We want a tiny quadcopter that sits on a fingertip, for people who've never flown anything and will do it in the living room. It sells online only, at about €20, so the aircraft can't cost more than €4 to build. Plan on 200,000 a year. Being small is why people click on it, so go as small as flies properly: no more than 35 mm square without the propellers, 48 mm square with them turning, 22 mm tall and under 8 g. I want six minutes of hovering on one 3.7 V cell, and at least a third more thrust than weight at that voltage so it doesn't wallow.

Returns will make or break this. It has to survive a squeezed parcel and clumsy unpacking (call it a 20 N thumb on top) and falls of 1.5 m onto a hard floor. It must be properly off in the box and switch on with one finger. Propellers will get lost or broken, so customers must be able to fit new ones by hand with no more than 15 N. If it gets stuck under a sofa with all the rotors jammed, it has to cut its own power before anything gets hot.

The 2.4 GHz hand transmitter is a separate job. So is the USB charging lead, which has the 4.2 V charger built in and gives 0.35 A; you pick the connector and they'll fit the plug to it. Expect people to shove that plug in with 10 N. For making it, we have a toolroom, plastics moulding, sheet metal and machining, wire and spring people, a board assembly house, foam and packaging converters, a hand assembly line, and the usual agents for motors, batteries and small hardware.

The designer's answer:

**Seven grams on four small propellers**

Everything follows from mass. Four small motors and a cell take nearly 5 g, so I budget a little over 7 g in all, or about 71 mN. Each rotor must hover on 18 mN, with a third in reserve.

At €4 the motor choice comes early. Brushless motors would last longer, but each needs a three-phase driver. A brushed coreless motor needs one transistor and a diode. I take a stock motor, 4 mm across and 11 mm long: 2.8 ohm, 0.403 mN m/A, bought in clockwise and anticlockwise pairs. A reduction gear would let it turn a bigger, slower propeller, but adds gears and a second shaft at each corner. So the propeller goes straight on the 0.7 mm shaft.

Now the diameter. With a thrust coefficient of 0.11, a 21 mm propeller at 50,000 rpm (833 turns a second) gives 0.11 × 1.2 × 833² × 0.021⁴ = 18 mN. That takes 0.046 mN m, so 0.046 / 0.403 + 0.04 idle = 0.15 A. At full throttle on 3.7 V the motor reaches about 63,000 rpm and 28 mN, which is 4 × 28 / 71 = 1.6 times the weight. An 18 mm propeller would have to hover at 50,000 × (21/18)² = 68,000 rpm, and the motor would top out near 72,000: only a tenth in reserve. The 48 mm limit would allow 23.5 mm propellers on a 24.5 mm square, but the whole aircraft would grow with them, and smallness sells it. I settle on 21 mm propellers on a 22 mm square, with 1 mm between neighbouring discs.

Each axis then needs 0.074 mN m at full throttle on 3.7 V and 0.091 on a full cell. The motor is rated at 0.1 and stalls near 0.4. Two bronze bushes inside it carry the shaft, and the lower one takes the thrust. Like hands stand on the diagonals, so speed differences alone give roll, pitch and yaw.

**Where the cell goes**

Hover takes four times 0.15 A plus about 0.1 A for the electronics, 0.7 A in all. An 80 mAh cell gives 80 / 700 × 60 = 6.9 minutes. A thin, long pouch would stick out between the motors, where a crash finds it. The motors are 11 mm tall anyway, so I use that height: a stubby pouch, 8 × 12.6 × 12.6 mm, lies in the middle between them.

The stack starts at the floor. The tub's underside is at 0.55 mm and its wall is 0.75, so the cell runs from 1.3 to 9.3 mm. Above it is a 1 mm gap, then the board from 10.3 to 10.9. A pad die-cut from 1.5 mm foam tape is squeezed into that gap. It stops the cell rattling and gives as the pouch swells. The motors stand from 3.5 to 14.5 mm, and the propeller hubs end at 19.6.

**The board as the frame**

A moulded cross with a small board on it would be one more piece and would need longer motor leads. Instead I make the board itself X-shaped, in 0.6 mm FR4, clamped between two shells. Each arm ends in a ring with a 4.2 mm hole that drops over a 4 mm can, so the four motors locate it with 0.1 mm of play a side. A tab 3.3 mm wide carries the chip antenna 2.7 mm outside the rim, away from cell and cans.

The slide switch sits on top, and its knob stands 1.2 mm out of the rim for a finger. It works a load transistor, because the switch is rated at only 50 mA. The two-pin charge socket hangs under the board on the opposite side, over the cell's lower, taped end. Half a millimetre of foam keeps its back off the pouch. The charger stays in the lead, which saves a chip.

For jammed rotors, the controller reads the current and cuts the motors after 50 ms above 1.6 A. If it fails to, four stalled motors draw 3.7 / (0.4 + 2.97 / 4) = 3.2 A, which trips the cell's own protection at 2.5 A. A 2 A fuse stands behind that.

**Two shells and no screws**

Screws would need bosses, mass and time on the line, so the shells snap together. At 200,000 a year both are injection moulded, in tools that open straight with no slides. Every side window in the lower shell is formed where the two halves of the mould shut on each other.

At each arm tip the lower shell has a loop, two posts and a bar, that springs over a lug on the canopy with a catch of 0.55 mm. I estimate 5.6 % strain at the inner edge of the posts. ABS yields well before that, so the lower shell is polypropylene, which is also tough in a crash. Notches in the bowl behind the posts free them to bend. The lug's top has a 20° ledge at its tip, which resists a pull, and a 50° wedge behind it. The bar stays 0.05 mm sprung on the wedge and draws both shells onto the board. A 0.6 mm board can come 0.06 mm thin, so that grip must be worked out over the tolerances.

Each motor stands on a 0.8 mm bridge between two legs, gripped by four crush ribs 0.1 mm tight. The bridge takes the push when a propeller goes on: 15 N over two roots of about 1.5 × 0.8 mm is 6 MPa in shear. Bending governs: taken as a 3.4 mm beam built in at the legs, it sees (15 × 3.4 / 8) / (1.5 × 0.8² / 6) = 40 MPa, and polypropylene yields at about 30. The bridge must grow to 1.2 mm, for 18 MPa, and its bending is then to be tested. The top half millimetre of the resin bead that holds the motor's leads reaches into a duct in the sleeve and keeps the motor from turning. The canopy's roof lies 0.1 mm above the can and keeps it down.

The canopy is the face of the product, so it is glossy ABS, 1 mm thick. Two curved slits over each motor let warm air out, and the cans are bare between the legs.

The propellers are injection moulded in nylon. Three flats in the bore grip the shaft 0.035 mm tight, which I estimate takes 10 N to push on. A step in the bore meets the shaft's end and stops the hub 0.2 mm above the canopy; how hard a push it stands is to be tested.

**Putting it together**

The motors are pressed into the lower shell, leads upright. The cell's leads are soldered while it lies beside the board, then it folds onto its pad. Board and cell go down over the cans together. The motor leads come up through notches in the rings and are soldered on top of the arms. The canopy snaps on, then the propellers. Customers change propellers only; a new motor or cell means pulling off the propellers, opening the latches and soldering.

**Against the brief**

- Body within 35 mm square: met, 30.5 mm over the loops.
- Within 48 mm with propellers turning: met, 22 + 21 = 43 mm.
- Height 22 mm: met, 19.6 mm.
- Under 8 g: met on the mass budget, about 7.2 g; to be weighed.
- Six minutes: 6.9 worked out for steady hover on the full 80 mAh. Hard flying shortens it. To be tested.
- A third more thrust than weight at 3.7 V: 1.6 times worked out, to be tested on a thrust stand.
- 20 N thumb: taking the dome as a flat 15 mm disc with the load on 10 mm gives about 14 MPa, well under what ABS bears. The path through board and shell is to be tested. So is a thumb on one hub, since the hubs stand higher than the dome: all 20 N then goes to one motor's bridge, 8 MPa in shear plus 53 in bending, or 24 once the bridge is 1.2 mm.
- 1.5 m falls: to be tested, latches first.
- Off in the box, on with one finger: the finger's part is met, 1.5 mm of travel at 1.5 N. Off cuts motors, lights and controller; the drain left in storage is to be worked out, and the box must keep clear of the knob.
- Propellers by hand within 15 N: 10 N estimated, to be tested over the scatter of bores and shafts.
- Jammed rotors: three guards, to be tested.
- 10 N on the charging plug: to be tested on the socket's small solder tabs.
- Charging lead: the socket is rated 0.5 A for the lead's 0.35 A. That current is over four times the cell's capacity per hour, so the cell supplier must approve it or the lead must be turned down.
- €4: not costed; motors, cell and board must be quoted before tools are ordered. Brushed direct drive, snaps, slide-free moulds and no charger on board serve it.

The snap is the weak spot. Polypropylene bears about 6 % strain and I use 5.6, so the latches won't take many openings. The strain must be recalculated on the posts' true shape, and the catch reduced or the posts slimmed if it stays so near. The 1 mm between discs also leaves little for a bent shaft; if falls bend one that far, the square must grow, within the 4.5 mm that the body has left under 35.

design.py (build123d, millimetres) builds the pieces and their assembly, and ends with product, the parts list, where each made piece names the folder of its shop programs. Its other words: bodies: what moves as one, the first standing still; joins: how the copies of a body hold; joints: a tree, each at 0 in the pose drawn; holds_by: the pair that keeps a setting, or hand, or load; stops: copies that meet at the end of a range; cables: drawn only; order: each copy with the way it comes from, and how far; show: about six seconds of the product at work; yearly: how many are made in a year; spec: the ratings, loads, sizes and flows of such a product; drives: what moves each axis; balances: it walks, flies, swims or balances.

FILE: design.py
"""Fingertip quadcopter: an X-shaped circuit board between two snapped shells, with four coreless motors."""
import functools
import math

from build123d import *


# Plan: four pods on a square, joined by four concave bays. The tab is at +y, the switch at -x.
ROTOR_PITCH = 22
POD_R = 3.3
WAIST = 7.3  # centre to the middle of a bay
BAY_R = 9.4
SHOULDER_SWELL, ARM_SWELL = (0.22, 24, 5), (0.3, 43, 6.5)  # the rim swells where a shoulder ends and along each arm: how far, at what angle about the bay's centre, and over what angle
BAY_FAN = range(-72, 73, 3)  # angles about a bay's centre at which its rim is laid out
NECK_R = 1  # blend from a bay into a pod
ARM_ANGLES = (135, 45, 315, 225)  # rotors 1 to 4
HANDS = (-1, 1, -1, 1)  # +1 is anticlockwise seen from above
BLADE_ANGLES = (45, 145, 49, 133)
ARM = ROTOR_PITCH / math.sqrt(2)  # centre to a rotor's axis
BAY_CENTRE = WAIST + BAY_R
CANOPY_WALL, SHELL_WALL, TUB_WALL = 1, 0.8, 0.75
DRAFT = 1
SLOPE = math.tan(math.radians(DRAFT))
LEAD_IN = 0.3

# Board
BOARD_Z, BOARD_T = 10.3, 0.6
SEAM_Z = BOARD_Z + BOARD_T
RING_HOLE_D = 4.2  # routed with the outline, to 0.1; the four cans are the board's dowels
RING_NOTCH_W, RING_NOTCH_END, RING_NOTCH_R = 1.6, 2.9, 0.5  # the motor's leads come up through it
TAB_W, TAB_END, TAB_R = 3.3, 13, 0.5
ANTENNA_Y, ANTENNA_L, ANTENNA_W = 10.8, 1.6, 0.8  # 0603 chip
LAMP_R = 2.7  # rotor axis to the LED under the tip of each ring

# Slide switch, MSK-12C02 size, surface mount, with a 2.5 mm lever at the side
SWITCH_X = -6  # front face
SWITCH_L, SWITCH_D, SWITCH_H, SWITCH_SKIN = 6.7, 2.7, 1.4, 0.15
SWITCH_TRAVEL = 1.5
KNOB_END, KNOB_W, KNOB_H = -8.5, 1.3, 1
SLIDER_L, SWITCH_PINS, SWITCH_TAB_PITCH = 3.6, (-2.25, -0.75, 2.25), 2.2
TAIL_L, TAIL_T = 0.5, 0.15  # solder tails
PART_GAP = 0.2  # from a soldered part to the shell round it

# Charge socket: JST SUR size (SM02B-SURS), two pins at 0.8 mm, 0.5 A; it lies under the board at +x, over the cell's taped end
SOCKET_X = 7.4  # mouth
SOCKET_W, SOCKET_D, SOCKET_H, SOCKET_SKIN = 3.8, 2.7, 1.75, 0.3
SOCKET_MOUTH_W, SOCKET_MOUTH_D = 2.4, 2
SOCKET_PITCH, SOCKET_PIN, SOCKET_TAIL_L, SOCKET_TAB_L, SOCKET_SPAN = 0.8, 0.2, 0.2, 1, 4.2

# Motor: coreless, 4 x 11, z from the underside of its end cap
MOTOR_D, MOTOR_L = 4, 11
MOTOR_Z = 3.5
MOTOR_TOP = MOTOR_Z + MOTOR_L
CAN_T, CAN_EDGE_R, CAN_NECK_L = 0.25, 0.4, 0.8
END_CAP_T, END_CAP_SPIGOT, END_CAP_WELL_D = 0.5, 0.4, 1.6
RESIN_END, RESIN_W, RESIN_H = 2.7, 1.3, 2.4  # a bead of black resin holds the leads to the can, and clocks the motor in its lead duct
SHAFT_D, SHAFT_OUT, END_PLAY = 0.7, 4.5, 0.05
TUBE_D, TUBE_Z = 1.5, 3.2
BUSH_D, BUSH_L, BUSH_BORE = 1.2, 1.1, 0.73
MAGNET_D, MAGNET_L = 2.4, 6
WINDING_D, WINDING_BORE, WINDING_Z, WINDING_L = 3.3, 2.6, 2.2, 7.8
COMMUTATOR_D, COMMUTATOR_Z, COMMUTATOR_FLANGE = 1.1, 0.8, 0.6
BRUSH_T, BRUSH_H, BRUSH_Z, BRUSH_POST, BRUSH_POST_X = 0.06, 0.6, 1.2, 0.5, 1.1

# Cell and wires
# The pouch is 1.03 cm3 for 0.296 Wh, 287 Wh/l; with its end the cell is 8 x 12.6 x 12.6. It has 0.25 of room all round and 1 above
CELL_W, CELL_T, CELL_L, CELL_EDGE_R = 12.6, 8, 10.5, 1  # its length without the taped end
CELL_END_L, CELL_END_T = 2.1, 4.6
PAD_T, PAD_L, PAD_W, PAD_R, PAD_X = 1.5, 4, 8, 0.5, -3.4  # free; squeezed by a third, it holds the cell on the floor and gives as it swells
GUARD_T, GUARD_L, GUARD_W = 0.5, 3, 4  # foam tape between the pouch and the back of the socket
CELL_X = -(CELL_L + CELL_END_L) / 2
CELL_LEAD_D, CELL_LEAD_Y, CELL_LEAD_GAP, CELL_PAD_X, CELL_PAD_Y = 0.6, 5, 0.7, 5.45, 3.4
MOTOR_LEAD_D, MOTOR_LEAD_GAP, MOTOR_LEAD_R, MOTOR_PAD_R, MOTOR_PAD_GAP = 0.35, 0.6, 2.3, 3.75, 1.1

# Canopy
CROWN_Z, CROWN_R = 15.3, 90
# Poles of its section as (in from the rim, up from the seam): in the middle of a bay, on an arm, and how abruptly the one fades into the other
CANOPY_POLES = [
    ((0.05, 1.5), (0.03, 0.6), 8),  # skirt
    ((0.45, 2.4), (0.08, 1.2), 8),
    ((1.9, 2.3), (0.15, 1.8), 6),  # crease
    ((2.3, 3.4), (0.4, 2.6), 3),  # flank
    ((3.8, 4.2), (1.15, 3.4), 2),  # crest
]
FADE_ANGLE, FAN_STEP, FAN_END = 28, 3, 57  # the sections fan out from the bay's centre
RIDGE_SWELL = 0.5  # the ridge rises by this share of the arm's swell
POD_TOP = 16.2
POD_CURVE = [(3.12, 13), (2.85, 14.2), (2.62, 14.8), (2.2, 15.3), (2.05, 15.85), (1.6, POD_TOP)]
EYE_R, EYE_WELL_R, EYE_WELL_H = 0.7, 1.25, 0.25  # the shaft's hole, and the well over which the hub's stem runs
CAP_SEAT_R, CAP_SEAT_Z, CAP_ROOF_Z = 2.08, 13.4, MOTOR_TOP + 0.1  # the roof keeps the motor from climbing out
VENT_R, VENT_W, VENT_ARC, VENT_Z = 2.25, 0.55, 72, 14.25
GAP_R, GAP_W, GAP_H = 1.8, 0.45, 0.85  # air gap behind each vent
LUG_TIP, LUG_W, LUG_H = 4.15, 2.4, 0.8
LUG_RAMP, LUG_RAMP_H = 0.5, 0.7  # its lead-in starts 0.2 inside the top of the bar's
LUG_LEDGE, LUG_LEDGE_FALL = 0.3, 20  # the ledge at its tip holds against a pull; it lies clear below the loop's bar, which sinks as it swings open
LUG_WEDGE = 50  # behind the ledge its top rises steeply: the bar rides up it, takes up the play and draws both shells onto the board
WEDGE_R, WEDGE_Z = LUG_TIP - LUG_LEDGE, SEAM_Z + LUG_H + LUG_LEDGE * math.tan(math.radians(LUG_LEDGE_FALL))  # the foot of the wedge
NOTCH_W, NOTCH_H, NOTCH_R = 4.6, 1.4, 0.5
RELIEF_Y, RELIEF_W, RELIEF_H = 6.5, 5, 0.7

# Lower shell
ARM_FLOOR_Z, ARM_EDGE_R, ARM_LEAN = 7.8, 1.4, 8
TUB_Z, TUB_W, TUB_R, TUB_EDGE_R, TUB_DRAFT = 0.55, 14.6, 1.4, 0.4, 0.6
CELL_Z = TUB_Z + TUB_WALL  # the cell lies on the floor of the tub
WINDOW_W, WINDOW_PITCH, WINDOW_TOP, WINDOW_R = 2.5, 5.9, 5.3, 0.25
FLOOR_SLOT_R, FLOOR_SLOT_W, FLOOR_SLOT_ARC = 4, 1.2, 30  # cooling for the cell
BOWL_BELLY, BOWL_FOOT = (3.15, 8.9), (2.85, 7.5)  # radius, height
SLEEVE_R, SLEEVE_Z = 2.75, 5.4
LEG_R, LEG_T, LEG_ARC, LEG_TAPER, FOOT_EDGE_R = 2.25, 1.1, 52, 0.6, 0.33
FOOT_R, BRIDGE_T = 1.45, 0.8
SEAT_R = 2.01  # at the bridge; drafted above it
RIB_TIP, RIB_R, RIB_H, RIB_ANGLE = 1.95, 0.3, 2.4, 22  # four crush ribs, 0.1 tight on the can
DUCT_W, DUCT_END, DUCT_R = 3, 3.55, 1.25  # the duct for the motor's leads, on the inner side of each sleeve
LOOP_R0, LOOP_R1, LOOP_W, LOOP_TOP, LOOP_EDGE_R = 3.6, 4.35, 4.6, 13.1, 0.7
LOOP_WINDOW_W, LOOP_ROOT_Z, LOOP_KNEE, LOOP_LEAN, LOOP_TAPER = 2.7, 7.6, (3.9, 8.7), 0.04, 0.04
LOOP_RAMP, LOOP_RAMP_H = 0.25, 0.8  # lead-in on the bar
LATCH_GRIP = 0.05  # the bar is drawn so far into the lug's wedge, and stands as far sprung
BAR_Z = WEDGE_Z + (WEDGE_R - LOOP_R0) * math.tan(math.radians(LUG_WEDGE)) - LATCH_GRIP
# A notch in the bowl behind each post frees it to bend over the lug
POST_NOTCH_FROM, POST_NOTCH_TO, POST_NOTCH_Z, POST_NOTCH_R, POST_NOTCH_EDGE_R = 22, 45, 8.4, 3, 0.3
LAMP_ROOM_Z = 9.4  # between the notches the bowl stops under the LED

# Propeller, z from the plane of its blades
BLADE_Z, PROP_R = 17.8, 10.5
HUB_R, HUB_TOP, HUB_BAND, HUB_CROWN_R = 1.3, 1.8, 0.8, 0.6
STEM_R, STEM_END = 1, -1.4
HUB_GRIP_D, HUB_LOBE_R = SHAFT_D - 0.035, 0.25  # a three-lobed bore: its flats grip the shaft, and a finger pushes it on with about 10 N
HUB_MOUTH_D, HUB_MOUTH_L, HUB_VENT_D = 1, 1.5, 0.4  # lead-in
SHAFT_END = MOTOR_TOP + SHAFT_OUT - BLADE_Z  # a step in the bore stops the propeller here, clear of the canopy
BLADE_NOSE_T, BLADE_TAIL_T = 0.3, 0.22
BLADE_CAMBER_R = 6.5  # of the mean line: 6 % of camber at three quarters of the radius
BLADE_ROWS = [(0.8, 1.4, 26, 0.7), (1.8, 1.9, 25, 0.7), (3, 2.7, 22, 0.65), (4.4, 3.3, 18, 0.6), (6, 3.5, 15, 0.55),
              (7.6, 3.3, 13, 0.45), (9, 2.7, 11, 0.4), (9.9, 2, 10, 0.35), (10.3, 1.4, 10, 0.3), (PROP_R, 0.8, 10, 0.3)]

UP = (Align.CENTER, Align.CENTER, Align.MIN)
DOWN = (Align.CENTER, Align.CENTER, Align.MAX)


def pods():
    """The four rotor axes, each with its x pointing out along the arm."""
    return PolarLocations(ARM, 4, 45)


def swell(angle, far, middle, spread):
    return far * math.exp(-((abs(angle) - middle) / spread) ** 2)


def bay_rim(angle):
    """From a bay's centre to the rim that canopy, board and lower shell share."""
    return BAY_R - swell(angle, *SHOULDER_SWELL) - swell(angle, *ARM_SWELL)


def arc_slot(radius, arc, width, middle=0):
    with BuildSketch() as slot:
        SlotArc(Edge.make_circle(radius, start_angle=middle - arc / 2, end_angle=middle + arc / 2), width)
    return slot.sketch


# ---------------------------------------------------------------- canopy
def canopy_section(angle, wall):
    """From below the rim up to the ridge of the arm. With a wall: the room inside."""
    way = Vector(-math.cos(math.radians(angle)), math.sin(math.radians(angle)))
    plane = Plane((BAY_CENTRE, 0, 0), x_dir=way, z_dir=way.cross(Vector(0, 0, 1)))
    ridge = BAY_CENTRE / (way.Y - way.X)
    poles = [Vector(bay_rim(angle) - 2 * SLOPE, SEAM_Z - 1)]
    for bay, arm, power in CANOPY_POLES:
        poles.append(Vector(bay_rim(angle), SEAM_Z) + Vector(arm) + (Vector(bay) - Vector(arm)) * math.exp(-(angle / FADE_ANGLE) ** power))
    crown = CROWN_Z + RIDGE_SWELL * swell(angle, *ARM_SWELL)
    poles += [Vector(u, crown - (plane.origin + way * u).length ** 2 / (2 * CROWN_R)) for u in ((poles[-1].X + ridge) / 2, ridge)]
    if wall:
        runs = [(b - a).normalized() for a, b in zip(poles, poles[2:])]
        poles = [poles[0] + (wall, 0), *(p + Vector(r.Y, -r.X) * wall for p, r in zip(poles[1:], runs)), poles[-1] - (0, wall)]
    with BuildSketch(plane) as section:
        with BuildLine():
            BSpline(poles, [0, 0, 0, 0, 1, 2, 3, 4, 5, 5, 5, 5], 3)
            Polyline(poles[-1], (ridge, poles[0].Y), poles[0])
        make_face()
    return section.sketch


def canopy_arm(wall=0):
    """A quarter of the dome with its shoulders and ridge, lying along x: one half is lofted, the other mirrored."""
    with BuildPart() as arm:
        loft([Rot(0, 0, -45) * canopy_section(angle, wall) for angle in range(0, FAN_END + 1, FAN_STEP)])
        split(bisect_by=Plane.XY.offset(SEAM_Z - 0.8))
        mirror(about=Plane.XZ)
    return arm.part


def about_tip(*corners):
    """A profile in radius and height, turned about a rotor's axis over the width of a lug."""
    with BuildPart() as turned:
        with BuildSketch(Plane.XZ):
            Polygon(*corners, align=None)
        revolve(axis=Axis.Z)
        Box(2 * LUG_TIP, LUG_W, POD_TOP, align=(Align.MIN, Align.CENTER, Align.MIN), mode=Mode.INTERSECT)
    return turned.part


def canopy_lug():
    """A ramp below, which cams the loop open; above, a ledge that holds it and a wedge on which it draws tight."""
    root, top = POD_R - CANOPY_WALL / 2, SEAM_Z + LUG_H
    return about_tip((root, SEAM_Z), (LUG_TIP - LUG_RAMP, SEAM_Z), (LUG_TIP, SEAM_Z + LUG_RAMP_H), (LUG_TIP, top),
                     (WEDGE_R, WEDGE_Z), (root, WEDGE_Z + (WEDGE_R - root) * math.tan(math.radians(LUG_WEDGE))))


@functools.cache
def canopy_skin():
    with BuildPart() as quarter:
        add(canopy_arm())
        with BuildSketch(Plane.XZ.shift_origin((ARM, 0, 0))):  # the pod: a beehive with a collar on top
            with BuildLine():
                Spline((POD_R + 0.02, SEAM_Z - 0.8), (POD_R, SEAM_Z), *POD_CURVE, tangents=((-SLOPE, 1), (-1, 0.1)))
                Polyline(POD_CURVE[-1], (0, POD_TOP), (0, SEAM_Z - 0.8), (POD_R + 0.02, SEAM_Z - 0.8))
            make_face()
        revolve(axis=Axis((ARM, 0, 0), (0, 0, 1)))
        neck = quarter.edges().filter_by(lambda e: ARM - POD_R < (e @ 0.5).X < ARM and abs((e @ 0.5).Y) > 0.1 and SEAM_Z < (e @ 0.5).Z < MOTOR_TOP)
        fillet(neck, NECK_R)
        split(bisect_by=Plane.XY.offset(SEAM_Z))
        with Locations((ARM, 0)):
            add(canopy_lug())
    with BuildPart() as skin:
        with PolarLocations(0, 4, 45):
            add(quarter.part)
    return skin.part


@functools.cache
def canopy_room():
    """What the canopy covers, from 1 below the seam: the chips, the switch and the motors' heads."""
    with BuildPart() as pod:
        with BuildSketch(Plane.XZ):
            Polygon((0, SEAM_Z - 1), (POD_R - CANOPY_WALL + SLOPE, SEAM_Z - 1), (POD_R - CANOPY_WALL - 3 * SLOPE, CAP_SEAT_Z - 2 * LEAD_IN), (CAP_SEAT_R + SLOPE, CAP_SEAT_Z),
                    (CAP_SEAT_R, CAP_ROOF_Z - LEAD_IN), (CAP_SEAT_R - LEAD_IN, CAP_ROOF_Z), (EYE_R + SLOPE, CAP_ROOF_Z), (EYE_R, POD_TOP), (0, POD_TOP), align=None)
        revolve(axis=Axis.Z)
        with BuildSketch(Plane.XY.offset(CAP_ROOF_Z - CAN_EDGE_R)):  # air gaps over the can, which open into the vents
            add([arc_slot(GAP_R, VENT_ARC, GAP_W, middle) for middle in (0, 180)])
        extrude(amount=GAP_H, dir=(0, 0, 1))
    with BuildPart() as room:
        with PolarLocations(0, 4, 45):
            add(canopy_arm(CANOPY_WALL))
        with pods():
            add(pod.part)
        with BuildSketch(Plane.YZ.offset(SWITCH_X)):  # notch for the knob
            with Locations((0, SEAM_Z)):
                RectangleRounded(NOTCH_W, 2 * NOTCH_H, NOTCH_R)
        extrude(amount=-3)
        with BuildSketch(Plane.XY.offset(SEAM_Z - 1)):  # pocket for the switch behind it
            with Locations((SWITCH_X + SWITCH_D / 2, 0)):
                RectangleRounded(SWITCH_D + 2 * PART_GAP, SWITCH_L + 2 * PART_GAP, PART_GAP)
        extrude(amount=1 + SWITCH_H + PART_GAP / 2)
        with BuildSketch(Plane.XY.offset(SEAM_Z - 1)):  # relief for the antenna's matching parts
            with Locations((0, RELIEF_Y)):
                RectangleRounded(RELIEF_W, 2, LEAD_IN, align=(Align.CENTER, Align.MAX))
        extrude(amount=RELIEF_H + 1)
    return room.part


@functools.cache
def canopy_vents():
    """Two curved slits round each collar, over the motor's rim, and the well in the collar."""
    with BuildPart() as vents:
        with BuildSketch(Plane.XY.offset(VENT_Z)):
            with pods():
                add([arc_slot(VENT_R, VENT_ARC, VENT_W, middle) for middle in (0, 180)])
        extrude(amount=POD_TOP - VENT_Z + 0.5, dir=(0, 0, 1))
        with BuildSketch(Plane.XY.offset(POD_TOP - EYE_WELL_H)):
            with pods():
                Circle(EYE_WELL_R)
        extrude(amount=EYE_WELL_H + 0.5)
    return vents.part


def make_canopy():
    with BuildPart() as canopy:
        add(canopy_skin())
        add(canopy_vents(), mode=Mode.SUBTRACT)
        add(canopy_room(), mode=Mode.SUBTRACT)
    return canopy.part


# ---------------------------------------------------------------- lower shell
def bay_section(angle, wall):
    """What a bay takes out of the tray at that angle: the side leans in, and is rounded to the floor."""
    top, floor = BOARD_Z + 2, ARM_FLOOR_Z + wall - 0.02
    side = lambda z: bay_rim(angle) + wall + (BOARD_Z - z) * math.tan(math.radians(ARM_LEAN))
    with BuildSketch(Plane.XZ.rotated((0, 0, 180 + angle))) as section:
        Polygon((1, floor - 1), (BAY_R + 2, floor - 1), (BAY_R + 2, floor), (side(floor), floor), (side(top), top), (1, top), align=None)
        fillet(section.vertices().sort_by_distance((side(floor), floor))[0], ARM_EDGE_R - wall)
    return section.sketch


@functools.cache
def shell_tray(wall=0):
    """The shallow X under the board: a disc less four lofted bays. With a wall: the room inside, which runs on above the rim."""
    top, floor = BOARD_Z + bool(wall), ARM_FLOOR_Z + wall
    with BuildPart() as bay:
        loft([bay_section(angle, wall) for angle in BAY_FAN])
    with BuildPart() as tray:
        with BuildSketch(Plane.XY.offset(floor)):
            Circle(ARM - 1)
        extrude(amount=top - floor)
        with PolarLocations(BAY_CENTRE, 4):
            add(bay.part, mode=Mode.SUBTRACT)
    return tray.part


def shell_tub(wall=0):
    with BuildPart() as tub:
        with BuildSketch(Plane.XY.offset(TUB_Z + wall)):
            RectangleRounded(TUB_W - 2 * wall, TUB_W - 2 * wall, TUB_R - wall)
        extrude(amount=BOARD_Z + bool(wall) - TUB_Z - wall, taper=-TUB_DRAFT)
        fillet(tub.edges().group_by(Axis.Z)[0], TUB_EDGE_R)
    return tub.part


def shell_duct(wall=0):
    """The lead duct, from the foot of the sleeve up into the arm. With a wall: the way inside."""
    with BuildPart() as duct:
        with BuildSketch(Plane.XY.offset(SLEEVE_Z)):
            RectangleRounded(DUCT_END - wall, DUCT_W - 2 * wall, DUCT_R - wall, align=(Align.MAX, Align.CENTER))
        extrude(amount=BOARD_Z - (not wall) - SLEEVE_Z, taper=-DRAFT)
    return duct.part


def shell_cage():
    """A bowl, a sleeve with its lead duct, two legs, and the bridge on which the motor stands."""
    with BuildPart() as cage:
        with BuildSketch(Plane.XY.offset(BOWL_FOOT[1])):
            add([arc_slot(LEG_R, LEG_ARC, LEG_T, middle) for middle in (90, 270)])
        extrude(amount=BOWL_FOOT[1], dir=(0, 0, -1), taper=LEG_TAPER)
        fillet(cage.edges().group_by(Axis.Z)[0], FOOT_EDGE_R)
        with BuildSketch(Plane.XZ):  # rounded feet
            with Locations((0, FOOT_R - 0.2)):
                Circle(FOOT_R)
                Rectangle(2 * FOOT_R, BOARD_Z, align=(Align.CENTER, Align.MIN))
        extrude(amount=POD_R, both=True, mode=Mode.INTERSECT)
        with BuildSketch(Plane.XZ):
            with BuildLine():
                ThreePointArc((POD_R, BOARD_Z), BOWL_BELLY, BOWL_FOOT)
                Polyline(BOWL_FOOT, (0, BOWL_FOOT[1]), (0, BOARD_Z), (POD_R, BOARD_Z))
            make_face()
        revolve(axis=Axis.Z)
        with Locations((0, 0, SLEEVE_Z)):
            Cone(SLEEVE_R - 2 * SLOPE, SLEEVE_R, BOWL_FOOT[1] - SLEEVE_Z, align=UP)
        add(shell_duct())
        with Locations((0, 0, MOTOR_Z)):
            Cylinder(RIB_TIP - 0.02, BRIDGE_T, align=DOWN)
    return cage.part


def shell_loop():
    """The catch at the tip of an arm: two posts and a bar, chamfered to let the lug in."""
    with BuildPart() as loop:
        with BuildSketch(Plane.XZ) as profile:
            with BuildLine():
                ThreePointArc((BOWL_FOOT[0], LOOP_ROOT_Z), LOOP_KNEE, (LOOP_R1, BOARD_Z))
                Polyline((LOOP_R1, BOARD_Z), (LOOP_R1 - LOOP_TAPER, LOOP_TOP), (LOOP_R0 + LOOP_RAMP, LOOP_TOP), (LOOP_R0, LOOP_TOP - LOOP_RAMP_H), (LOOP_R0 - LOOP_LEAN, BOARD_Z),
                         (POD_R - 0.3, BOARD_Z), (BOWL_FOOT[0] - 0.2, LOOP_ROOT_Z), (BOWL_FOOT[0], LOOP_ROOT_Z))
            make_face()
            fillet(profile.vertices().sort_by_distance((LOOP_R1, LOOP_TOP))[0], 0.2)
        revolve(axis=Axis.Z)
        with BuildSketch(Plane.YZ) as front:
            half = LOOP_W / 2
            Polygon((0.2 - half, LOOP_ROOT_Z), (half - 0.2, LOOP_ROOT_Z), (half, BOARD_Z), (half - 0.05, LOOP_TOP), (0.05 - half, LOOP_TOP), (-half, BOARD_Z), align=None)
            fillet(front.vertices().group_by(Axis.Y)[-1], LOOP_EDGE_R)
            add(loop_window(), mode=Mode.SUBTRACT)
        extrude(amount=LOOP_R1 + 1, mode=Mode.INTERSECT)
    return loop.part


def loop_window():
    with BuildSketch() as window:
        with Locations((0, BAR_Z)):
            Trapezoid(LOOP_WINDOW_W + 0.15, BAR_Z - BOWL_FOOT[1], 90 - DRAFT, align=(Align.CENTER, Align.MAX))
        fillet(window.vertices().group_by(Axis.Y)[-1], (LOOP_WINDOW_W - LUG_W) / 2)
    return window.sketch


@functools.cache
def shell_skin():
    with BuildPart() as skin:
        add(shell_tray())
        add(shell_tub())
        with pods():
            add(shell_cage())
            add(shell_loop())
        for side in range(4):  # two windows in each wall of the tub, open through the edge of its floor
            with BuildSketch(Plane.YZ.rotated((0, 0, 90 * side)).offset(TUB_W / 2 - TUB_WALL - TUB_EDGE_R - 0.1)) as windows:
                with GridLocations(WINDOW_PITCH, 0, 2, 1):
                    Trapezoid(WINDOW_W + 0.1, WINDOW_TOP, 90 - DRAFT, align=(Align.CENTER, Align.MIN))
                fillet(windows.vertices().group_by(Axis.Y)[-1], WINDOW_R)
            extrude(amount=2 * SHELL_WALL, mode=Mode.SUBTRACT)
        with BuildSketch():  # vents in the floor
            add([arc_slot(FLOOR_SLOT_R, FLOOR_SLOT_ARC, FLOOR_SLOT_W, 90 * side) for side in range(4)])
        extrude(amount=CELL_Z, dir=(0, 0, 1), mode=Mode.SUBTRACT)
    return skin.part


@functools.cache
def shell_room():
    """What the lower shell holds, to 1 above its rim: cell, socket, motors and LEDs."""
    with BuildPart() as seat:
        with BuildSketch(Plane.XZ):
            Polygon((0, MOTOR_Z), (SEAT_R, MOTOR_Z), (SEAT_R + 0.04, BOWL_FOOT[1]), (BOWL_BELLY[0] - SHELL_WALL, BOWL_BELLY[1] + 0.3), (POD_R - SHELL_WALL, BOARD_Z + 1), (0, BOARD_Z + 1), align=None)
        revolve(axis=Axis.Z)
        with Locations((0, 0, MOTOR_Z)):  # crush ribs on the legs
            with Locations([Vector(RIB_TIP + RIB_R, 0).rotate(Axis.Z, leg + side * RIB_ANGLE) for leg in (90, 270) for side in (1, -1)]):
                Cylinder(RIB_R, RIB_H, align=UP, mode=Mode.SUBTRACT)
                with Locations((0, 0, RIB_H)):
                    Cone(RIB_R, RIB_R / 3, 2 * LEAD_IN, align=UP, mode=Mode.SUBTRACT)
        add(shell_duct(TUB_WALL))
    with BuildPart() as notches:
        for start in (POST_NOTCH_FROM, -POST_NOTCH_TO):
            with BuildSketch(Plane.XZ.rotated((0, 0, start))) as profile:
                Polygon((1, POST_NOTCH_Z), (POST_NOTCH_R, POST_NOTCH_Z), (LOOP_R0 - 4 * LOOP_LEAN, BOWL_BELLY[1] + 0.3), (LOOP_R0 - LOOP_LEAN, BOARD_Z), (1, BOARD_Z), align=None)
                fillet(profile.vertices().sort_by_distance((POST_NOTCH_R, POST_NOTCH_Z))[0], POST_NOTCH_EDGE_R)
            revolve(axis=Axis.Z, revolution_arc=POST_NOTCH_TO - POST_NOTCH_FROM)
        with BuildSketch(Plane.XZ.rotated((0, 0, -POST_NOTCH_FROM))):
            Polygon((1, LAMP_ROOM_Z), (POD_R + LOOP_LEAN, LAMP_ROOM_Z), (LOOP_R0 - LOOP_LEAN, BOARD_Z), (1, BOARD_Z), align=None)
        revolve(axis=Axis.Z, revolution_arc=2 * POST_NOTCH_FROM)
    with BuildPart() as room:
        add(shell_tray(SHELL_WALL))
        add(shell_tub(TUB_WALL))
        with pods():
            add(seat.part)
            add(notches.part)
        with BuildSketch(Plane.XY.offset(BOARD_Z - SOCKET_H - PART_GAP)):
            with Locations((WAIST, 0)):
                Rectangle(3, SOCKET_SPAN + 2 * PART_GAP)
        extrude(amount=SOCKET_H + PART_GAP + 1, taper=-DRAFT)
    return room.part


def make_lower_shell():
    with BuildPart() as shell:
        add(shell_skin())
        add(shell_room(), mode=Mode.SUBTRACT)
    return shell.part


# ---------------------------------------------------------------- propellers
def mean_line(pitch, hand, y):
    """Height of the blade's middle at y across it: pitched, and arched."""
    return hand * y * math.tan(math.radians(pitch)) - y ** 2 / (2 * BLADE_CAMBER_R)


def blade_section(row, hand):
    """A cambered plate, thinned to both edges."""
    radius, chord, pitch, thick = row
    stations = [(hand * chord / 2, BLADE_NOSE_T), (hand * chord / 6, thick), (-hand * chord / 6, thick), (-hand * chord / 2, BLADE_TAIL_T)]
    upper, lower = ([(y, mean_line(pitch, hand, y) + side * t / 2) for y, t in stations] for side in (1, -1))
    with BuildSketch(Plane.YZ.offset(radius)) as section:
        with BuildLine():
            Spline(upper)
            Line(upper[-1], lower[-1])
            Spline(lower[::-1])
            Line(lower[0], upper[0])
        make_face()
    return section.sketch


def hub_bore():
    with BuildPart() as bore:
        with BuildSketch(Plane.XY.offset(STEM_END)) as lobes:
            RegularPolygon(HUB_GRIP_D / 2, 3, major_radius=False)
            fillet(lobes.vertices(), HUB_LOBE_R)
        extrude(amount=SHAFT_END - STEM_END)
        with Locations((0, 0, STEM_END)):
            Cone(HUB_MOUTH_D / 2, HUB_VENT_D / 2, HUB_MOUTH_L, align=UP)
        Cylinder(HUB_VENT_D / 2, HUB_TOP, align=UP)
    return bore.part


def propeller(hand):
    with BuildPart() as blade:
        loft([blade_section(row, hand) for row in BLADE_ROWS])
    with BuildPart() as prop:
        with BuildSketch(Plane.XZ):
            with BuildLine():
                Polyline((HUB_R, HUB_BAND), (HUB_R, -HUB_BAND), (STEM_R + 0.03, -HUB_BAND - 0.15), (STEM_R, STEM_END), (0, STEM_END), (0, HUB_TOP), (HUB_CROWN_R, HUB_TOP))
                TangentArc((HUB_R, HUB_BAND), (HUB_CROWN_R, HUB_TOP), tangent=(-0.1, 1))
            make_face()
        revolve(axis=Axis.Z)
        with PolarLocations(0, 2):
            add(blade.part)
        add(hub_bore(), mode=Mode.SUBTRACT)
    return prop.part


def make_propeller_cw():
    return propeller(-1)


def make_propeller_ccw():
    return propeller(1)


# ---------------------------------------------------------------- board and what is soldered to it
def board_outline():
    with BuildSketch() as bay:
        with BuildLine():
            rim = Spline([Vector(-bay_rim(angle), 0).rotate(Axis.Z, angle) for angle in BAY_FAN])
            Polyline(rim @ 1, (0, 0), rim @ 0)
        make_face()
    with BuildSketch() as outline:
        Circle(ARM)
        with PolarLocations(BAY_CENTRE, 4):
            add(bay.sketch, mode=Mode.SUBTRACT)
        with pods():
            Circle(POD_R)
        fillet(outline.vertices().filter_by(lambda v: Vector(v).length < ARM), NECK_R)
        with Locations((0, TAB_END / 2)):
            RectangleRounded(TAB_W, TAB_END, TAB_R)
        fillet(outline.vertices().filter_by(lambda v: abs(v.X) < TAB_W and WAIST < v.Y < WAIST + 1), TAB_R)
        with pods():
            Circle(RING_HOLE_D / 2, mode=Mode.SUBTRACT)
            RectangleRounded(RING_NOTCH_END, RING_NOTCH_W, RING_NOTCH_R, align=(Align.MAX, Align.CENTER), mode=Mode.SUBTRACT)
    return outline.sketch


def make_board():
    with BuildPart() as board:
        extrude(board_outline(), amount=BOARD_T)
    return board.part


def make_antenna():
    with BuildPart() as chip:
        Box(ANTENNA_W, ANTENNA_L, ANTENNA_W, align=UP)
        chamfer(chip.edges().group_by(Axis.Z)[-1], 0.08)
    return chip.part


def make_switch_body():
    """Its front face lies on x = 0 and its terminals lie behind."""
    with BuildPart() as body:
        with Locations((SWITCH_D / 2, 0)):
            Box(SWITCH_D, SWITCH_L, SWITCH_H, align=UP)
        with Locations((SWITCH_D / 2, 0, SWITCH_H / 2)):
            Box(SWITCH_D - 2 * SWITCH_SKIN, SLIDER_L + SWITCH_TRAVEL, KNOB_H + 0.06, mode=Mode.SUBTRACT)
        with Locations((0, 0, SWITCH_H / 2)):
            Box(1, KNOB_W + SWITCH_TRAVEL + 0.2, KNOB_H + 0.06, mode=Mode.SUBTRACT)
        with Locations([(SWITCH_D, y) for y in SWITCH_PINS]):
            Box(2 * TAIL_L, 0.4, TAIL_T, align=UP)
        with Locations((SWITCH_D / 2, 0)):  # four solder tabs take the finger's push
            with GridLocations(SWITCH_TAB_PITCH, SWITCH_L, 2, 2):
                Box(0.4, 2 * TAIL_L, TAIL_T, align=UP)
    return body.part


def make_switch_knob():
    with BuildPart() as knob:
        with Locations((SWITCH_D / 2, 0)):
            Box(SWITCH_D - 2 * SWITCH_SKIN - 0.06, SLIDER_L, KNOB_H)
        with BuildSketch(Plane.YZ.offset(KNOB_END - SWITCH_X)):
            RectangleRounded(KNOB_W, KNOB_H, 0.25)
        extrude(amount=SWITCH_X - KNOB_END + 0.5)
        fillet(knob.edges().group_by(Axis.X)[0], 0.15)
    return knob.part


def make_socket():
    """Its mouth lies on x = 0, and it hangs under z = 0."""
    with BuildPart() as socket:
        with Locations((-SOCKET_D / 2, 0)):
            Box(SOCKET_D, SOCKET_W, SOCKET_H, align=DOWN)
        with Locations((0, 0, -SOCKET_H / 2)):
            Box(2 * SOCKET_MOUTH_D, SOCKET_MOUTH_W, SOCKET_H - 2 * SOCKET_SKIN, mode=Mode.SUBTRACT)
        with Locations((0, 0, -SOCKET_H)):  # keyway, so that the plug goes in one way only
            Box(SOCKET_MOUTH_D, SOCKET_PITCH, 2 * SOCKET_SKIN, mode=Mode.SUBTRACT)
        with GridLocations(0, SOCKET_PITCH, 1, 2):
            with Locations((-SOCKET_MOUTH_D, 0, -SOCKET_H / 2)):
                Box(SOCKET_MOUTH_D - SOCKET_SKIN, SOCKET_PIN, 2 * SOCKET_PIN, align=(Align.MIN, Align.CENTER, Align.CENTER))
            with Locations((-SOCKET_D, 0)):
                Box(2 * SOCKET_TAIL_L, SOCKET_PIN, TAIL_T, align=DOWN)
        with Locations((-SOCKET_TAB_L, 0)):  # solder tabs that take the plug's push
            Box(SOCKET_TAB_L, SOCKET_SPAN, TAIL_T, align=DOWN)
    return socket.part


# ---------------------------------------------------------------- cell
def make_cell():
    with BuildPart() as pouch:
        Box(CELL_L, CELL_W, CELL_T, align=(Align.MIN, Align.CENTER, Align.MIN))
        fillet(pouch.edges(), CELL_EDGE_R)
    return pouch.part


def make_cell_end():
    """The sealed end with its tabs and protection board, under polyimide tape."""
    with BuildPart() as end:
        with Locations((CELL_L, 0, CELL_EDGE_R)):
            Box(CELL_END_L, CELL_W - 0.4, CELL_END_T - CELL_EDGE_R, align=(Align.MIN, Align.CENTER, Align.MIN))
        fillet(end.edges().group_by(Axis.X)[1:][0] + end.edges().group_by(Axis.X)[-1], 0.7)
    return end.part


def foam_pad(length, width, thick):
    with BuildPart() as pad:
        with BuildSketch():
            RectangleRounded(length, width, PAD_R)
        extrude(amount=thick)
    return pad.part


def make_cell_pad():
    return foam_pad(PAD_L, PAD_W, PAD_T)


def make_socket_pad():
    return foam_pad(GUARD_L, GUARD_W, GUARD_T)


# ---------------------------------------------------------------- motor, bought as one unit
def sleeve(outer, bore, z, length):
    with BuildPart() as part:
        with BuildSketch(Plane.XY.offset(z)):
            Circle(outer / 2)
            Circle(bore / 2, mode=Mode.SUBTRACT)
        extrude(amount=length)
    return part.part


def make_motor_can():
    """A drawn can, with the bearing tube standing in its neck."""
    with BuildPart() as can:
        with Locations((0, 0, END_CAP_T)):
            Cylinder(MOTOR_D / 2, MOTOR_L - END_CAP_T, align=UP)
        fillet(can.edges().group_by(Axis.Z)[-1], CAN_EDGE_R)
        Cylinder(MOTOR_D / 2 - CAN_T, MOTOR_L - CAN_T, align=UP, mode=Mode.SUBTRACT)
        with Locations((0, 0, MOTOR_L)):
            Cylinder(TUBE_D / 2 + CAN_T, CAN_NECK_L, align=DOWN)
            Cylinder(TUBE_D / 2, MOTOR_L - TUBE_Z, align=DOWN)
            Hole(BUSH_D / 2)
    return can.part


def make_motor_magnet():
    return sleeve(MAGNET_D, TUBE_D, TUBE_Z, MAGNET_L)


def make_motor_bush():
    return sleeve(BUSH_D, BUSH_BORE, 0, BUSH_L)


def make_motor_end_cap():
    """It carries the two brushes, its floor takes the end of the shaft, and the leads rise from it in their bead of resin."""
    with BuildPart() as cap:
        Box(RESIN_END, RESIN_W, RESIN_H, align=(Align.MAX, Align.CENTER, Align.MIN))
        fillet(cap.edges(), 0.45 * RESIN_W)
        with Locations((0, 0, END_CAP_T)):
            Cylinder(MOTOR_D / 2, RESIN_H, align=UP, mode=Mode.SUBTRACT)
        Cylinder(MOTOR_D / 2, END_CAP_T, align=UP)
        add(sleeve(MOTOR_D - 2 * CAN_T, END_CAP_WELL_D, END_CAP_T, END_CAP_SPIGOT))
        with PolarLocations(0, 2):
            with Locations((BRUSH_POST_X, (COMMUTATOR_D + BRUSH_POST) / 2 + BRUSH_T - 0.1, END_CAP_T)):
                Box(BRUSH_POST, BRUSH_POST - 0.2, BRUSH_Z + BRUSH_H - END_CAP_T, align=UP)
    return cap.part


def make_motor_brush():
    with BuildPart() as brush:
        with Locations((BRUSH_POST_X + BRUSH_POST / 2, COMMUTATOR_D / 2, BRUSH_Z)):
            Box(BRUSH_POST_X + BRUSH_POST, BRUSH_T, BRUSH_H, align=(Align.MAX, Align.MIN, Align.MIN))
    return brush.part


def make_motor_shaft():
    with BuildPart() as shaft:
        with Locations((0, 0, END_CAP_T)):
            Cylinder(SHAFT_D / 2, MOTOR_L + SHAFT_OUT - END_CAP_T, align=UP)
        chamfer(shaft.edges().filter_by(GeomType.CIRCLE), 0.1)
    return shaft.part


def make_motor_winding():
    """The bell winding on the flange of its commutator, whose hub takes the thrust to the lower bush."""
    with BuildPart() as winding:
        add(sleeve(WINDING_D, WINDING_BORE, WINDING_Z, WINDING_L))
        add(sleeve(WINDING_BORE, SHAFT_D, WINDING_Z, COMMUTATOR_FLANGE))
        add(sleeve(COMMUTATOR_D, SHAFT_D, COMMUTATOR_Z, TUBE_Z - END_PLAY - COMMUTATOR_Z))
    return winding.part


def on_rotor(k, z, turn=0):
    angle = math.radians(ARM_ANGLES[k])
    return Location((ARM * math.cos(angle), ARM * math.sin(angle), z), (0, 0, turn))


def on_arm(k, inward, across, z):
    """A point so far in from rotor k along its arm."""
    return list(Vector(ARM - inward, across, z).rotate(Axis.Z, ARM_ANGLES[k]))

if __name__ == "__main__":
    motors = [on_rotor(k, MOTOR_Z, ARM_ANGLES[k]) for k in range(4)]
    can, magnet, bush, end_cap = make_motor_can(), make_motor_magnet(), make_motor_bush(), make_motor_end_cap()
    brush, shaft, winding = make_motor_brush(), make_motor_shaft(), make_motor_winding()
    cw, ccw = make_propeller_cw(), make_propeller_ccw()
    assembly = Compound(children=[
        Location((0, 0, 0)) * make_lower_shell(),  # Lower shell-1
        Location((0, 0, 0)) * make_canopy(),  # Canopy-1
        Location((0, 0, BOARD_Z)) * make_board(),  # Board-1
        Location((0, ANTENNA_Y, SEAM_Z)) * make_antenna(),  # Antenna-1
        Location((SWITCH_X, 0, SEAM_Z)) * make_switch_body(),  # Switch body-1
        Location((SWITCH_X, SWITCH_TRAVEL / 2, SEAM_Z + SWITCH_H / 2)) * make_switch_knob(),  # Switch knob-1
        Location((SOCKET_X, 0, BOARD_Z)) * make_socket(),  # Charge socket-1
        Location((PAD_X, 0, BOARD_Z - PAD_T)) * make_cell_pad(),  # Cell pad-1
        Location((SOCKET_X - SOCKET_D, 0, BOARD_Z - PART_GAP - GUARD_L / 2), (0, -90, 0)) * make_socket_pad(),  # Socket pad-1
        Location((CELL_X, 0, CELL_Z)) * make_cell(),  # Cell-1
        Location((CELL_X, 0, CELL_Z)) * make_cell_end(),  # Cell end-1
        *[place * can for place in motors],  # Motor can
        *[place * magnet for place in motors],  # Motor magnet
        *[place * Pos(0, 0, z) * bush for place in motors for z in (TUBE_Z, MOTOR_L - BUSH_L)],  # Motor bush
        *[place * end_cap for place in motors],  # Motor end cap
        *[place * Rot(0, 0, turn) * brush for place in motors for turn in (0, 180)],  # Motor brush
        *[place * shaft for place in motors],  # Motor shaft
        *[place * winding for place in motors],  # Motor winding
        *[on_rotor(k, BLADE_Z, BLADE_ANGLES[k]) * cw for k in (0, 2)],  # Propeller CW
        *[on_rotor(k, BLADE_Z, BLADE_ANGLES[k]) * ccw for k in (1, 3)],  # Propeller CCW
    ])

MOTOR = "coreless motor 4 x 11, shaft 0.7, 3.7 V, 0.35 A, 85000 rpm idle, 2.8 ohm, N38H magnet, in clockwise and anticlockwise pairs"
CELL = "lithium polymer pouch cell 8 x 12.6 x 12.6, 3.7 V, 80 mAh, 20 C, with protection board (opens at 2.5 A within 15 ms) and leads"
SWITCH = "slide switch SPDT, surface mount, 6.7 x 2.7 x 1.4, 1.5 mm travel, 12 V 50 mA, with detent"
ROTORS = [f"rotor {n}" for n in (1, 2, 3, 4)]
PROPELLERS = ["Propeller CW-1", "Propeller CCW-1", "Propeller CW-2", "Propeller CCW-2"]
LEAD_COLOURS = {-1: ("red pvc", "blue pvc"), 1: ("white pvc", "black pvc")}  # plus and minus, by the motor's hand


def motor_parts(n):
    once = [f"Motor {name}-{n}" for name in ("can", "magnet", "end cap", "shaft", "winding")]
    return once + [f"Motor {name}-{2 * n - k}" for name in ("bush", "brush") for k in (1, 0)]


def motor_lead(k, side):
    """Out of the resin, up the duct and through the notch of the board's ring, then over onto a pad on top of the arm."""
    across, pad, bend, up = side * MOTOR_LEAD_GAP / 2, side * MOTOR_PAD_GAP / 2, 3 * MOTOR_LEAD_D, [0, 0, 1]
    inward = lambda fall: list(Vector(-1, 0, -fall).rotate(Axis.Z, ARM_ANGLES[k]))
    return {"d": MOTOR_LEAD_D, "finish": LEAD_COLOURS[HANDS[k]][side < 0],
            "through": [["frame", on_arm(k, MOTOR_LEAD_R, across, MOTOR_Z + RESIN_H), up], ["frame", on_arm(k, MOTOR_LEAD_R, across, BOARD_Z), up],
                        ["frame", on_arm(k, MOTOR_LEAD_R + bend, (across + pad) / 2, BOARD_Z + bend), inward(0)],
                        ["frame", on_arm(k, MOTOR_PAD_R + MOTOR_LEAD_D, pad, SEAM_Z + MOTOR_LEAD_D / 2), inward(0.9)]]}


def cell_lead(side):
    """It crosses under the socket to the far pad: 11 long, so that the cell lies beside the board while it is soldered."""
    x, top, bend, up, over = CELL_PAD_X + side * CELL_LEAD_GAP / 2, CELL_Z + CELL_END_T, 3 * CELL_LEAD_D, [0, 0, 1], [0, side, 0]
    return {"d": CELL_LEAD_D, "finish": "red pvc" if side < 0 else "black pvc",
            "through": [["frame", [x, -side * CELL_LEAD_Y, top], up], ["frame", [x, side * (bend - CELL_LEAD_Y), top + bend], over], ["frame", [x, side * (CELL_PAD_Y - bend), top + bend], over],
                        ["frame", [x, side * CELL_PAD_Y, top + 2 * bend], up], ["frame", [x, side * CELL_PAD_Y, BOARD_Z], up]]}


def spin(turns, seconds, faster=()):
    for k, hand in enumerate(HANDS):
        SPUN[k] += hand * 360 * turns * (1.2 if k + 1 in faster else 1)
    return {"move": dict(zip(ROTORS, SPUN)), "seconds": seconds, "steady": True}


SPUN = [0, 0, 0, 0]
product = {
    "name": "Fingertip quadcopter",
    "yearly": 200000,
    "pieces": {
        "Lower shell": {"folder": "lower_shell", "material": "PP", "finish": "white plastic"},  # tough in a crash, and it fills the thin tub and legs
        "Canopy": {"folder": "canopy", "material": "ABS", "finish": "#f4570f plastic"},
        "Board": {"folder": "board", "material": "FR4", "finish": "#101c33 plastic"},
        "Propeller CW": {"folder": "propeller_cw", "material": "PA6", "finish": "white plastic"},
        "Propeller CCW": {"folder": "propeller_ccw", "material": "PA6", "finish": "white plastic"},
        "Cell pad": {"folder": "cell_pad", "material": "foam", "finish": "black foam"},  # double-sided foam tape
        "Socket pad": {"folder": "socket_pad", "material": "foam", "finish": "black foam"},
        "Antenna": {"bought": "ceramic chip antenna 2.4 GHz, 0603", "material": "ceramic", "finish": "#7a4a2c plastic", "grams": 0.005},
        "Switch body": {"bought": SWITCH, "material": "steel and nylon", "finish": "black plastic", "grams": 0.05},
        "Switch knob": {"bought": SWITCH, "material": "nylon", "finish": "#e2bd8c plastic", "grams": 0.015},
        "Charge socket": {"bought": "socket, 2 pins, 0.8 mm pitch, right angle, surface mount, 0.5 A", "material": "nylon", "finish": "#efe8d6 plastic", "grams": 0.025},
        "Cell": {"bought": CELL, "material": "foil pouch, lithium polymer", "finish": "silver foil", "grams": 2.1},
        "Cell end": {"bought": CELL, "material": "circuit board under polyimide tape", "finish": "#c98a1b plastic", "grams": 0.2},
        "Motor can": {"bought": MOTOR, "material": "steel, nickel plated", "finish": "nickel", "grams": 0.3},
        "Motor magnet": {"bought": MOTOR, "material": "neodymium", "finish": "dark grey paint", "grams": 0.125},
        "Motor bush": {"bought": MOTOR, "material": "sintered bronze", "finish": "bronze", "grams": 0.005},
        "Motor end cap": {"bought": MOTOR, "material": "nylon", "finish": "black plastic", "grams": 0.014},
        "Motor brush": {"bought": MOTOR, "material": "silver alloy strip", "finish": "silver", "grams": 0.0006},
        "Motor shaft": {"bought": MOTOR, "material": "stainless steel", "finish": "steel", "grams": 0.045},
        "Motor winding": {"bought": MOTOR, "material": "copper", "finish": "copper", "grams": 0.12},
    },
    "bodies": {"frame": ["Lower shell-1"], "knob": ["Switch knob-1"],
               **{rotor: [f"Motor shaft-{k + 1}", f"Motor winding-{k + 1}", PROPELLERS[k]] for k, rotor in enumerate(ROTORS)}},
    "joins": [["Canopy-1", "Lower shell-1", "snap"], ["Cell pad-1", "Board-1", "glue"], ["Cell-1", "Cell pad-1", "glue"], ["Socket pad-1", "Charge socket-1", "glue"],
              *[[part, "Board-1", "solder"] for part in ("Antenna-1", "Switch body-1", "Charge socket-1")],
              *[[f"Motor can-{k + 1}", "Lower shell-1", "press"] for k in range(4)],
              *[[PROPELLERS[k], f"Motor shaft-{k + 1}", "press"] for k in range(4)]],
    "joints": [*[{"name": rotor, "type": "hinge", "on": "frame", "moves": rotor, "at": on_arm(k, 0, 0, MOTOR_TOP), "axis": [0, 0, 1]} for k, rotor in enumerate(ROTORS)],
               {"name": "power", "type": "slide", "on": "frame", "moves": "knob", "at": [SWITCH_X, 0, SEAM_Z + SWITCH_H / 2], "axis": [0, -1, 0],
                "range": [0, SWITCH_TRAVEL], "holds_by": ["Switch knob-1", "Switch body-1"]}],
    "stops": [{"joint": "power", "at": at, "between": ["Switch knob-1", "Switch body-1"]} for at in (0, SWITCH_TRAVEL)],
    # Direct drive. Motor: 0.403 mN m/A, 2.8 ohm, 0.04 A idle; its MOSFET 0.17 ohm; cell, protection, fuse, load switch and shunt 0.4 ohm
    # Propeller: thrust coefficient 0.11, power coefficient 0.085. Hover is 50,000 rpm, 18 mN, 0.046 mN m and 0.15 A a rotor
    #   cell at rest   full throttle                          thrust / weight
    #   4.2 V          70,000 rpm, 35 mN, 0.091 mN m, 0.27 A  2.0
    #   3.7 V          63,000 rpm, 28 mN, 0.074 mN m, 0.22 A  1.6
    #   3.5 V          60,000 rpm, 26 mN, 0.067 mN m, 0.21 A  1.45
    # The peak is one motor's stall: 1.1 A at 3.7 V, 1.25 A on a full cell
    "drives": [{"joint": rotor, "by": [f"Motor can-{k + 1}", f"Motor winding-{k + 1}"], "rated": 0.0001, "peak": 0.0004, "speed": 62000 * 6} for k, rotor in enumerate(ROTORS)],
    "balances": True,
    # Rails
    #   CELL   3.7 V, rated 1.6 A; 0.7 A in hover, 1.1 A at full throttle: from the cell's protection board by red and black leads to J2
    #   VBAT   CELL through the 2 A fuse F1, and on to the charge socket J1, 0.35 A. The 4.2 V charger is in the USB lead, which like the transmitter is left out
    #   VSW    VBAT through the load switch Q5, which the slide switch SW1 turns on, 1.6 A: motors, LEDs and regulator. OFF cuts the drives
    #   +2V8   regulator U4 behind the bead L4, 30 mA: controller U1, gyro and accelerometer U2, radio U3
    # Motors 1 to 4: low-side MOSFETs Q1 to Q4 (1.4 A) on staggered timer outputs of U1, with diodes D1 to D4; two leads each to pads M1 to M4
    # Jammed rotors: U1 ramps the throttle and reads the shunt R15. It cuts all four after 50 ms above 1.6 A, or 0.4 A above what the throttle should draw
    #   Should it fail to, four stalled motors (3.2 A) trip the cell's protection, and F1 stands behind that
    # Sensors: U2 on I2C, and the cell's voltage and current on ADC inputs, by tracks. There is no brake, encoder or fan
    "cables": [*[motor_lead(k, side) for k in range(4) for side in (1, -1)], cell_lead(-1), cell_lead(1)],
    "order": [
        {"put": ["Lower shell-1"]},
        *[{"put": motor_parts(n), "from": [0, 0, 1], "travel": 12} for n in (1, 2, 3, 4)],  # each is pressed down onto its bridge, with its resin bead in the duct and its leads upright
        {"group": "electronics", "steps": [
            {"put": ["Board-1"]},
            {"put": ["Antenna-1"], "from": [0, 0, 1], "travel": 5},
            {"put": ["Switch body-1", "Switch knob-1"], "from": [0, 0, 1], "travel": 5},
            {"put": ["Charge socket-1"], "from": [0, 0, -1], "travel": 5},
            {"put": ["Cell pad-1", "Socket pad-1"], "from": [0, 0, -1], "travel": 5},
            {"put": ["Cell-1", "Cell end-1"], "from": [0, 0, -1], "travel": 10}]},  # soldered while it lies beside the board, then folded onto its pad
        {"put": ["@electronics"], "from": [0, 0, 1], "travel": 15},  # the cans' and the pouch's round edges lead it in; the motor leads are then soldered from above
        {"put": ["Canopy-1"], "from": [0, 0, 1], "travel": 12},
        {"put": PROPELLERS, "from": [0, 0, 1], "travel": 6}],
    "show": [{"move": {"power": SWITCH_TRAVEL}, "seconds": 0.6}, {"light": True, "seconds": 0.4}, spin(1, 1), spin(2.5, 1),
             spin(2.5, 1, (1, 2)), spin(2.5, 1, (2, 3)), spin(2.5, 1, (1, 3))],
    "spec": {"grams": 7, "size": [None, None, 20], "volts": 3.7, "watts": 3, "run_hours": 0.1,
             "work": [{"drive": "power", "by": "finger", "out": "power", "travel": SWITCH_TRAVEL, "newtons": 1.5}],
             # A thumb on the canopy, a hub being pressed onto its shaft, full thrust on the blades, and the charge plug going in
             "loads": [{"on": "Canopy-1", "newtons": 20, "way": [0, 0, -1], "at": [0, 0, CROWN_Z]},
                       {"on": "Motor shaft-1", "newtons": 15, "way": [0, 0, -1], "at": on_arm(0, 0, 0, MOTOR_TOP + SHAFT_OUT)},
                       {"on": PROPELLERS[0], "newtons": 0.04, "way": [0, 0, 1]},
                       {"on": "Charge socket-1", "newtons": 10, "way": [-1, 0, 0], "at": [SOCKET_X, 0, BOARD_Z - SOCKET_H / 2]}]},
}
